We supply consumables to molecular biology laboratories, which run PCR in thermal cyclers and discard the plate after one run.
We want our own 96-well non-skirted PCR plate for 0.2 mL reactions.

1. Volume and price: 2,000,000 a year, aiming at €0.35 each ex works, before packing.
2. Blocks: 12 × 8 wells at 9.00 mm both ways. Block holes taper at 17° included, with mouths of 5.6 to 6.4 mm. They are deep enough for a standard tube, which is 6.0 mm across at 11 mm above its tip. Racks and spin adapters have the same holes.
3. Size: inside the 127.76 × 85.48 mm microplate footprint, and no taller than 23 mm.
4. Mass: 16 g at most, because laboratories pay for incineration by weight.
5. Caps: bought strips have plugs 5.56 mm across that reach 2.5 mm into the well. With 200 µL in, the liquid must stay 3 mm clear of the plug.
6. Film: suppliers ask for a flat face at least 0.5 mm wide round each well.
7. Evaporation: under either closure, a 50 µL sample loses 5% at most in 35 cycles.
8. Heat: 50 µL follows the block with a time constant of 6 s or less.
9. Duty: samples run at 4 to 95 °C under a 105 °C lid pressing with 30 to 100 N. Plates are stored at −20 °C, may be autoclaved once, empty, at 121 °C, and are wiped with ethanol or bleach. The liquid must be visible.
10. Spinning: 2,000 g, full, in an adapter.
11. Removal: fingertips lift it from the block after a run with 10 N or less.
12. Orientation must be plain by eye and touch.

Our maker is a laboratory-plastics firm with clean-room moulding, thermoforming, welding, printing and assembly, and a tool room. It buys in sheet, film, rubber, machined parts and extrusions.

---

**What loads a well**

The heaviest lid puts 100 / 96 = 1.04 N on each well. Spinning is harder. 200 µL of sample and a well's share of a 13 g plate make 0.335 g, which weighs 6.6 N at 2,000 g. Both loads should go straight down each well into its own hole, so that the deck spans nothing.

Heat sets the opposite demand. It has to cross the wall of the well, so the wall must be thin and must touch the metal.

**Cones that bear in the block**

The plate could rest on its deck or on its tips, with clearance round the wells. But 0.1 mm of air, at 0.026 W/mK, resists heat as much as 0.77 mm of plastic at 0.2 W/mK. So the cones carry the plate. Each one copies the block's 17° taper and the standard 6.0 mm at 11 mm above the tip, and it bears before the tip reaches the bottom of the hole.

The cone wall is 0.26 mm measured horizontally, or 0.257 mm square to the surface. A 50 µL sample needs 0.209 J/K and wets about 55 mm² of wall that touches the block. The time constant is 0.209 × 0.000257 / (0.2 × 0.000055) = 4.9 s. A 0.4 mm wall would take about 7 s, even though the sample then stands higher and wets more wall, and would miss the target.

The tip is rounded at 1.5 mm outside and 1.24 mm inside, over a 0.3 mm floor. This keeps the wall nearly even round the end.

**How tall the neck must be**

The cone holds about 118 µL. The other 82 µL of a full sample stands in the neck, up to 14.05 mm above the tip. A low plate of 16 mm would put the cap's plug into the liquid. At 20.2 mm the plug ends at 17.7 mm, which leaves 3.6 mm clear.

The neck is 0.35 mm thick, with 0.5° of draft inside and outside so that the wall stays even. A 0.3 mm flare joins it to the deck.

**Two closures on one mouth**

For caps, the bore is 5.46 mm at the top of the seat and 5.43 mm where the plug ends. The 5.56 mm plug is therefore 0.10 to 0.13 mm oversize all the way down. A 0.5 mm lead-in opens the mouth to 6.04 mm and centres the plug.

For film, a plain flat deck would be simplest, but the applicator's force would spread over some 6,800 mm². I raise a separate rim 0.6 mm round each well instead. Each has a flat land 0.55 mm wide and 11.5 mm² in area, about 1,100 mm² in all, so the same force presses six times harder. The rims are 7.8 mm across, which leaves 1.2 mm between neighbours.

**A deck that bends**

After a 100 N lid the cones cling. With friction of 0.25 and a taper slope of 0.149, the cling is 100 × (0.25 − 0.149) / (0.25 + 0.149) = 25 N. A stiff plate would need all of that at once. If the deck bends, fingertips under both ends free two of the twelve columns at a time: 25 / 6 plus the 0.13 N weight is 4.3 N.

So the deck is 0.7 mm thick. A 1.5 mm sheet would be about ten times stiffer and would bring the plate to 18 g, over the limit. A thin deck also lets the cones settle into their own holes.

The outline is 120 × 80 mm. Filling the whole footprint would add 0.8 g and serve nothing in the brief. There is 6.6 mm of deck beyond the end rims for fingertips. Three corners have a 3.5 mm radius. The fourth, at H12, is cut 5 × 5 mm, so it can be seen and felt.

**One plastic, one shot**

A rigid frame with softer wells moulded into it would stay flatter, but it needs two materials and a second shot. The €0.35 aim rules against that, and so does removal, which wants a deck that bends.

Thermoforming is cheap in tooling. But each 28.6 mm² mouth would have to stretch into about 280 mm² of wall, so a 0.26 mm wall needs sheet about 2.5 mm thick. That deck would be far too heavy.

Injection moulding in clear medical polypropylene fits. The material bears 121 °C, ethanol and bleach, and it flows into thin walls. Polystyrene softens near the lid's temperature, and cyclic olefins cost several times as much.

**What the mould asks**

- **Parting:** the tool parts along the underside of the deck. The wells widen upwards, while the deck edge and rims narrow upwards at 3° and 5°, so nothing is undercut and no parting line crosses a land.
- **Feeding:** three fan gates on each long edge each serve a group of 4 × 4 wells. No well is more than 38 mm from its gate. Melt runs from the 0.7 mm deck through the 0.35 mm neck into the 0.26 mm cone, each thinner than the last. Vents at the tips let the air out.
- **Release:** the plate shrinks onto 96 core pins, and I estimate up to 4.2 kN to strip it. On 24 ejectors of 2 mm that is 4,200 / (24 × π × 2 × 0.65) = 43 MPa of shear, which would punch through the deck. A stripper plate therefore pushes on all the rims, at under 4 MPa. The ejectors only lift the loose plate afterwards. Their marks are sunk 0.05 mm, each amid four wells, clear of the lands.
- **Output:** with one plate per shot and 6,000 hours a year, the cycle must be 10.8 s or less.

**From press to bag**

There are no bought parts and no assembly. The plate is moulded, stripped, degated, cooled flat, leak-tested and bagged. Laboratories buy film and caps separately. The label on the bag names heat-sealed film or caps for cycling, and allows adhesive film only for storage.

**Check against the brief**

1. Volume: to be tested, against the 10.8 s cycle. Price: not costed, which must be done before release. One material, one shot, no assembly and a thin deck serve it.
2. Blocks: met. The pitch is 9.00 mm and the cone is the standard one, 17° and 6.0 mm across at 11 mm.
3. Size: met, at 120 × 80 × 20.2 mm within 127.76 × 85.48 × 23 mm.
4. Mass: met, at about 13 g against 16 g.
5. Caps: met, with 3.6 mm clear against 3 mm. Pushing one on, at an estimated 30 N, stresses the cone by 30 / 17.1 × 2.8 / 0.257 = 19 MPa, under the 25 MPa yield.
6. Film face: met in width, at 0.55 mm against 0.5 mm. Its flatness is to be measured, since the thick ring below may sink.
7. Evaporation: missed by working with adhesive film; to be tested with caps and heat-sealed film. At 95 °C the well is about 0.11 MPa above the air outside, which lifts the film with 3.1 N. A 30 N lid returns only 0.3 N a well, so the bond must hold 2.8 / 11.5 = 0.24 MPa. I estimate hot adhesive at 0.1 MPa. So adhesive film is unfit for cycling. I propose to sell the plate for cycling under heat-sealed film or caps only, but film then asks each laboratory for a sealer, and the buyer has yet to agree. Before release, tests must show that the film's hot bond to the lands holds the 0.24 MPa, and that 50 µL samples under either closure keep within the 5% loss over 35 cycles with a 30 N lid.
8. Heat: not shown. The wall alone takes 4.9 s of the 6 s, and 0.008 mm of air at the taper would use up the rest. That contact and the liquid's own resistance must be worked out, then tested, and the wall thinned if they add more than 1.1 s.
9. Lid load: met by working, with the wells sharing it evenly. Even if only a 1 mm band of each cone bears, the hoop stress is 1.04 / (2π × 0.149 × 1 × 0.257) = 4.3 MPa, within the 5 MPa I allow hot polypropylene. Autoclaving, ethanol and bleach suit the material, and the wells are clear. Whether the thin deck keeps its pitch and flatness through 121 °C is to be tested. Handling at −20 °C is to be tested, since polypropylene turns brittle in the cold.
10. Spinning: met by working. In the smallest holes, 6.6 N over 17.1 mm² of projected cone gives 0.39 MPa, and a hoop stress of 0.39 × 2.8 / 0.257 = 4.2 MPa. A corner well also carries the margin round it, whose overhang adds leverage. I allow half as much again for this, about 9.9 N in all, and the stress comes to 6.3 MPa. Polypropylene yields at about 25 MPa at room temperature, which leaves room for the caps' weight.
11. Removal: 4.3 N by working, without film. To be tested with heat-sealed film on, which stiffens the deck, since it relies on the deck bending and on the assumed friction. A deck that stayed stiff would need all 25 N, so the film's stiffness must be worked out first, and a thinner film named if the lift passes 10 N.
12. Orientation: met by the cut corner.

Four weak spots remain:

- Samples above 118 µL stand partly in the neck, above the tapers, and heat more slowly.
- The thin deck bows under about 2 N of squeeze between its ends, so a robot must grip a rack instead.
- The ring at each rim, 1.17 × 1.3 mm, is the thickest section and cools last. Coring it would need a steel fin under 0.5 mm thick.
- Filling of the whole tool needs a short-shot series before release.

design.py (build123d, millimetres) builds the pieces and their assembly, and ends with product, the parts list, where each made piece names the folder of its shop programs. Its other words: order: each copy with the way it comes from, and how far; carries: the load of its use; yearly: how many are made in a year; spec: the ratings, loads, sizes and flows of such a product.

FILE: design.py
"""96-well non-skirted PCR plate, 0.2 mL: one moulding of clear medical polypropylene."""
from math import radians, tan

from build123d import *


# Grid: pitch 9, as on cycler blocks, multichannel pipettes and cap strips
COLUMNS, ROWS, PITCH = 12, 8, 9
HEIGHT = 20.2

# Deck
LENGTH, WIDTH, DECK = 120, 80, 0.7
CORNER_R = 3.5
CUT_CORNER = 5  # at H12
EDGE_DRAFT = 3
MARK_D = 2  # ejector marks, one amid each four wells
MARK_DEPTH = 0.05

# Sealing rim: a flat land 0.55 wide for film, and a lead-in for caps and tips
RIM_D, RIM_H, RIM_R, RIM_ANGLE = 7.8, 0.6, 0.3, 5
LEAD_IN, LEAD_ANGLE = 0.5, 30

# Outside of a well: tube 0.2; in the 17 degree hole of a cycler block the cone bears before the tip
SHOULDER_D, CONE_H, CONE_ANGLE = 6, 11, 17
TIP_R = 1.5
NECK_DRAFT = 0.5  # inside and outside, for an even wall
ROOT_FLARE = 0.3  # where the neck meets the deck

# Inside of a well
BORE = 5.46  # at the top of the seat for the plug of a 0.2 mL cap strip
WALL, FLOOR = 0.26, 0.3

DECK_TOP = HEIGHT - RIM_H
DECK_UNDER = DECK_TOP - DECK
MOUTH_D = BORE + 2 * LEAD_IN * tan(radians(LEAD_ANGLE))
WELLS = GridLocations(PITCH, PITCH, COLUMNS, ROWS)
MARKS = GridLocations(2 * PITCH, 2 * PITCH, COLUMNS // 2, ROWS // 2)


def slope(angle):
    return tan(radians(angle))


def cone_r(z):
    return SHOULDER_D / 2 - (CONE_H - z) * slope(CONE_ANGLE / 2)


def well_outside():
    """Tip, cone, neck and rim of one well, solid."""
    tip = (cone_r(0), 0)
    root = (SHOULDER_D / 2 + (DECK_UNDER - CONE_H) * slope(NECK_DRAFT), DECK_UNDER)
    crest = (RIM_D / 2 - RIM_H * slope(RIM_ANGLE), HEIGHT)
    with BuildPart() as well:
        with BuildSketch(Plane.XZ) as section:
            Polygon((0, 0), tip, (SHOULDER_D / 2, CONE_H), root, (RIM_D / 2, DECK_UNDER),
                    (RIM_D / 2, DECK_TOP), crest, (0, HEIGHT), align=None)
            for corner, radius in (tip, TIP_R), (crest, RIM_R):
                fillet(section.vertices().sort_by_distance(corner)[0], radius)
            chamfer(section.vertices().sort_by_distance(root)[0], ROOT_FLARE)
        revolve(axis=Axis.Z)
    return well.part


def well_inside():
    """The room for the sample: floor, cone, bore and lead-in."""
    foot = (cone_r(FLOOR) - WALL, FLOOR)
    seat = (BORE / 2, HEIGHT - LEAD_IN)
    mouth = (MOUTH_D / 2, HEIGHT)
    with BuildPart() as room:
        with BuildSketch(Plane.XZ) as section:
            with BuildLine():
                cone = PolarLine(foot, HEIGHT, 90 - CONE_ANGLE / 2, mode=Mode.PRIVATE)
                bore = IntersectingLine(seat, (-slope(NECK_DRAFT), -1), cone)
                Polyline(seat, mouth, (0, HEIGHT), (0, FLOOR), foot, bore @ 1)
            make_face()
            fillet(section.vertices().sort_by_distance(foot)[0], TIP_R - WALL)
        revolve(axis=Axis.Z)
    return room.part


def deck():
    """The flat sheet, with three round corners and the cut one."""
    h12 = (LENGTH / 2, -WIDTH / 2)
    with BuildPart() as sheet:
        with BuildSketch(Plane.XY.offset(DECK_UNDER)) as outline:
            Rectangle(LENGTH, WIDTH)
            fillet(outline.vertices().sort_by_distance(h12)[1:], CORNER_R)
            chamfer(outline.vertices().sort_by_distance(h12)[0], CUT_CORNER)
        extrude(amount=DECK, taper=EDGE_DRAFT)
    return sheet.part


def make_plate():
    sheet, outside, inside = deck(), well_outside(), well_inside()
    with BuildPart() as plate:
        add(sheet)
        with BuildSketch(Plane.XY.offset(DECK_TOP)), MARKS:
            Circle(MARK_D / 2)
        extrude(amount=-MARK_DEPTH, mode=Mode.SUBTRACT)
        with WELLS:
            add(outside)
            add(inside, mode=Mode.SUBTRACT)
    return plate.part


if __name__ == "__main__":
    assembly = Compound(children=[
        Location((0, 0, 0)) * make_plate(),  # Plate-1
    ])

# Ratings and handling
GRAMS = 13
WEIGHT = round(GRAMS * 0.00981, 2)
LID_LOAD = 100  # N, from the cycler's heated lid
FRICTION = 0.25  # of the cones in the block
CLING = LID_LOAD * (FRICTION - slope(CONE_ANGLE / 2)) / (FRICTION + slope(CONE_ANGLE / 2))  # N, all 96 cones
BREAKAWAY = round(2 * CLING / COLUMNS + WEIGHT, 1)  # the deck bends, and frees one column at a time from each end
END_EDGE = [-LENGTH / 2, 0, DECK_TOP - DECK / 2]
UNDER_END = [-LENGTH / 2 + CORNER_R, 0, DECK_UNDER]
A1_MOUTH = [-(COLUMNS - 1) * PITCH / 2, (ROWS - 1) * PITCH / 2, HEIGHT]
ALL_RIMS = [0, 0, HEIGHT]  # the centre of a load that the 96 rims share


def move(name, mate, at, by, curve, source):
    """The hand moves the plate by the ends of its deck; the curve is mm against N."""
    return {"act": name, "mate": mate, "from": 0, "to": curve[-1][0], "grip": "Plate-1", "at": at,
            "by": by, "curve": curve, "source": source}


def apply(name, mate, at, by, curve, source):
    """The plate is held in its rack or block; the hand grips and moves the mate, which is sold separately."""
    return {"act": name, "mate": mate, "from": 0, "to": curve[-1][0], "hold": "Plate-1", "at": at,
            "by": by, "curve": curve, "source": source}


product = {
    "name": "96-well non-skirted PCR plate, 0.2 mL",
    "yearly": 2_000_000,
    "pieces": {"Plate": {"folder": "plate", "material": "PP medical", "finish": "clear"}},
    "order": [{"put": ["Plate-1"]}],
    # The lid presses on all 96 rims, each over its own cone in the block; the deck spans nothing
    "carries": [{"on": ["Plate-1"], "newtons": LID_LOAD}],
    "spec": {
        "size": [LENGTH, WIDTH, HEIGHT],
        "grams": GRAMS,
        "mates": [["Plate-1", "tube 0.2"], ["Plate-1", "pitch 9"]],
        "wetted": ["Plate-1"],
        "meets": ["water", "ethanol", "bleach", "autoclave"],
        "range_c": [-20, 121],  # 4 to 105 in use; 121 only once, empty and unloaded
        "rcf": 2000,  # only in an adapter that carries the wells
        # The deck bows at about 2 N of squeeze between its ends, so a robot grips the rack instead
        "acts": [
            move("lift", "bench", END_EDGE, ["weight"], [[0, 0], [0.5, WEIGHT], [30, WEIGHT]], "worked"),
            move("set in the rack", "tube 0.2 hole", END_EDGE, ["weight"],
                 [[0, -WEIGHT], [CONE_H - 0.2, -WEIGHT], [CONE_H, 1]], "weight worked, end push estimated"),
            apply("fill", "pipette tip", A1_MOUTH, ["nothing: the tip clears the bore"], [[0, 0], [18, 0]], "worked"),
            # Film for cycling is heat-sealed: the sealer's hot plate presses it on
            apply("press film on", "sealing film", ALL_RIMS, ["film melting onto the lands"],
                  [[0, 0], [0.05, 25], [0.1, 100]], "estimated"),
            # Cap strips are the alternative to film; their curves are for one cap of the eight
            apply("strip cap on", "0.2 mL cap strip", A1_MOUTH, ["plug wedging in the seat"],
                  [[0, 0], [LEAD_IN, 2], [1.2, 18], [2.4, 15], [2.5, 30]], "estimated"),
            move("seat in the block", "tube 0.2 hole", END_EDGE, ["weight", "deck flattening on the tapers"],
                 [[0, -WEIGHT], [CONE_H - 0.5, -WEIGHT], [CONE_H, 3]], "weight worked, seating force estimated"),
            apply("heated lid clamp", "heated lid", ALL_RIMS, ["96 cones bearing in the block"],
                  [[0, 0], [0.3, LID_LOAD]], "estimated"),
            # Fingertips lift under both ends of the deck, with no squeeze
            move("tube from hole", "tube 0.2 hole", UNDER_END, ["weight", "cones clinging to the tapers"],
                 [[0, 0], [0.3, BREAKAWAY], [3, WEIGHT], [CONE_H, WEIGHT]], "worked, friction estimated"),
            apply("seal peel", "sealing film", A1_MOUTH, ["heat-sealed bond to the lands"],
                  [[0, 0], [5, 10], [15, 8], [LENGTH - 10, 8], [LENGTH, 0]], "estimated"),
            apply("strip cap off", "0.2 mL cap strip", A1_MOUTH, ["plug rubbing in the seat"],
                  [[0, 0], [0.3, 16], [1.9, 10], [2.5, 0]], "estimated"),
        ],
    },
}
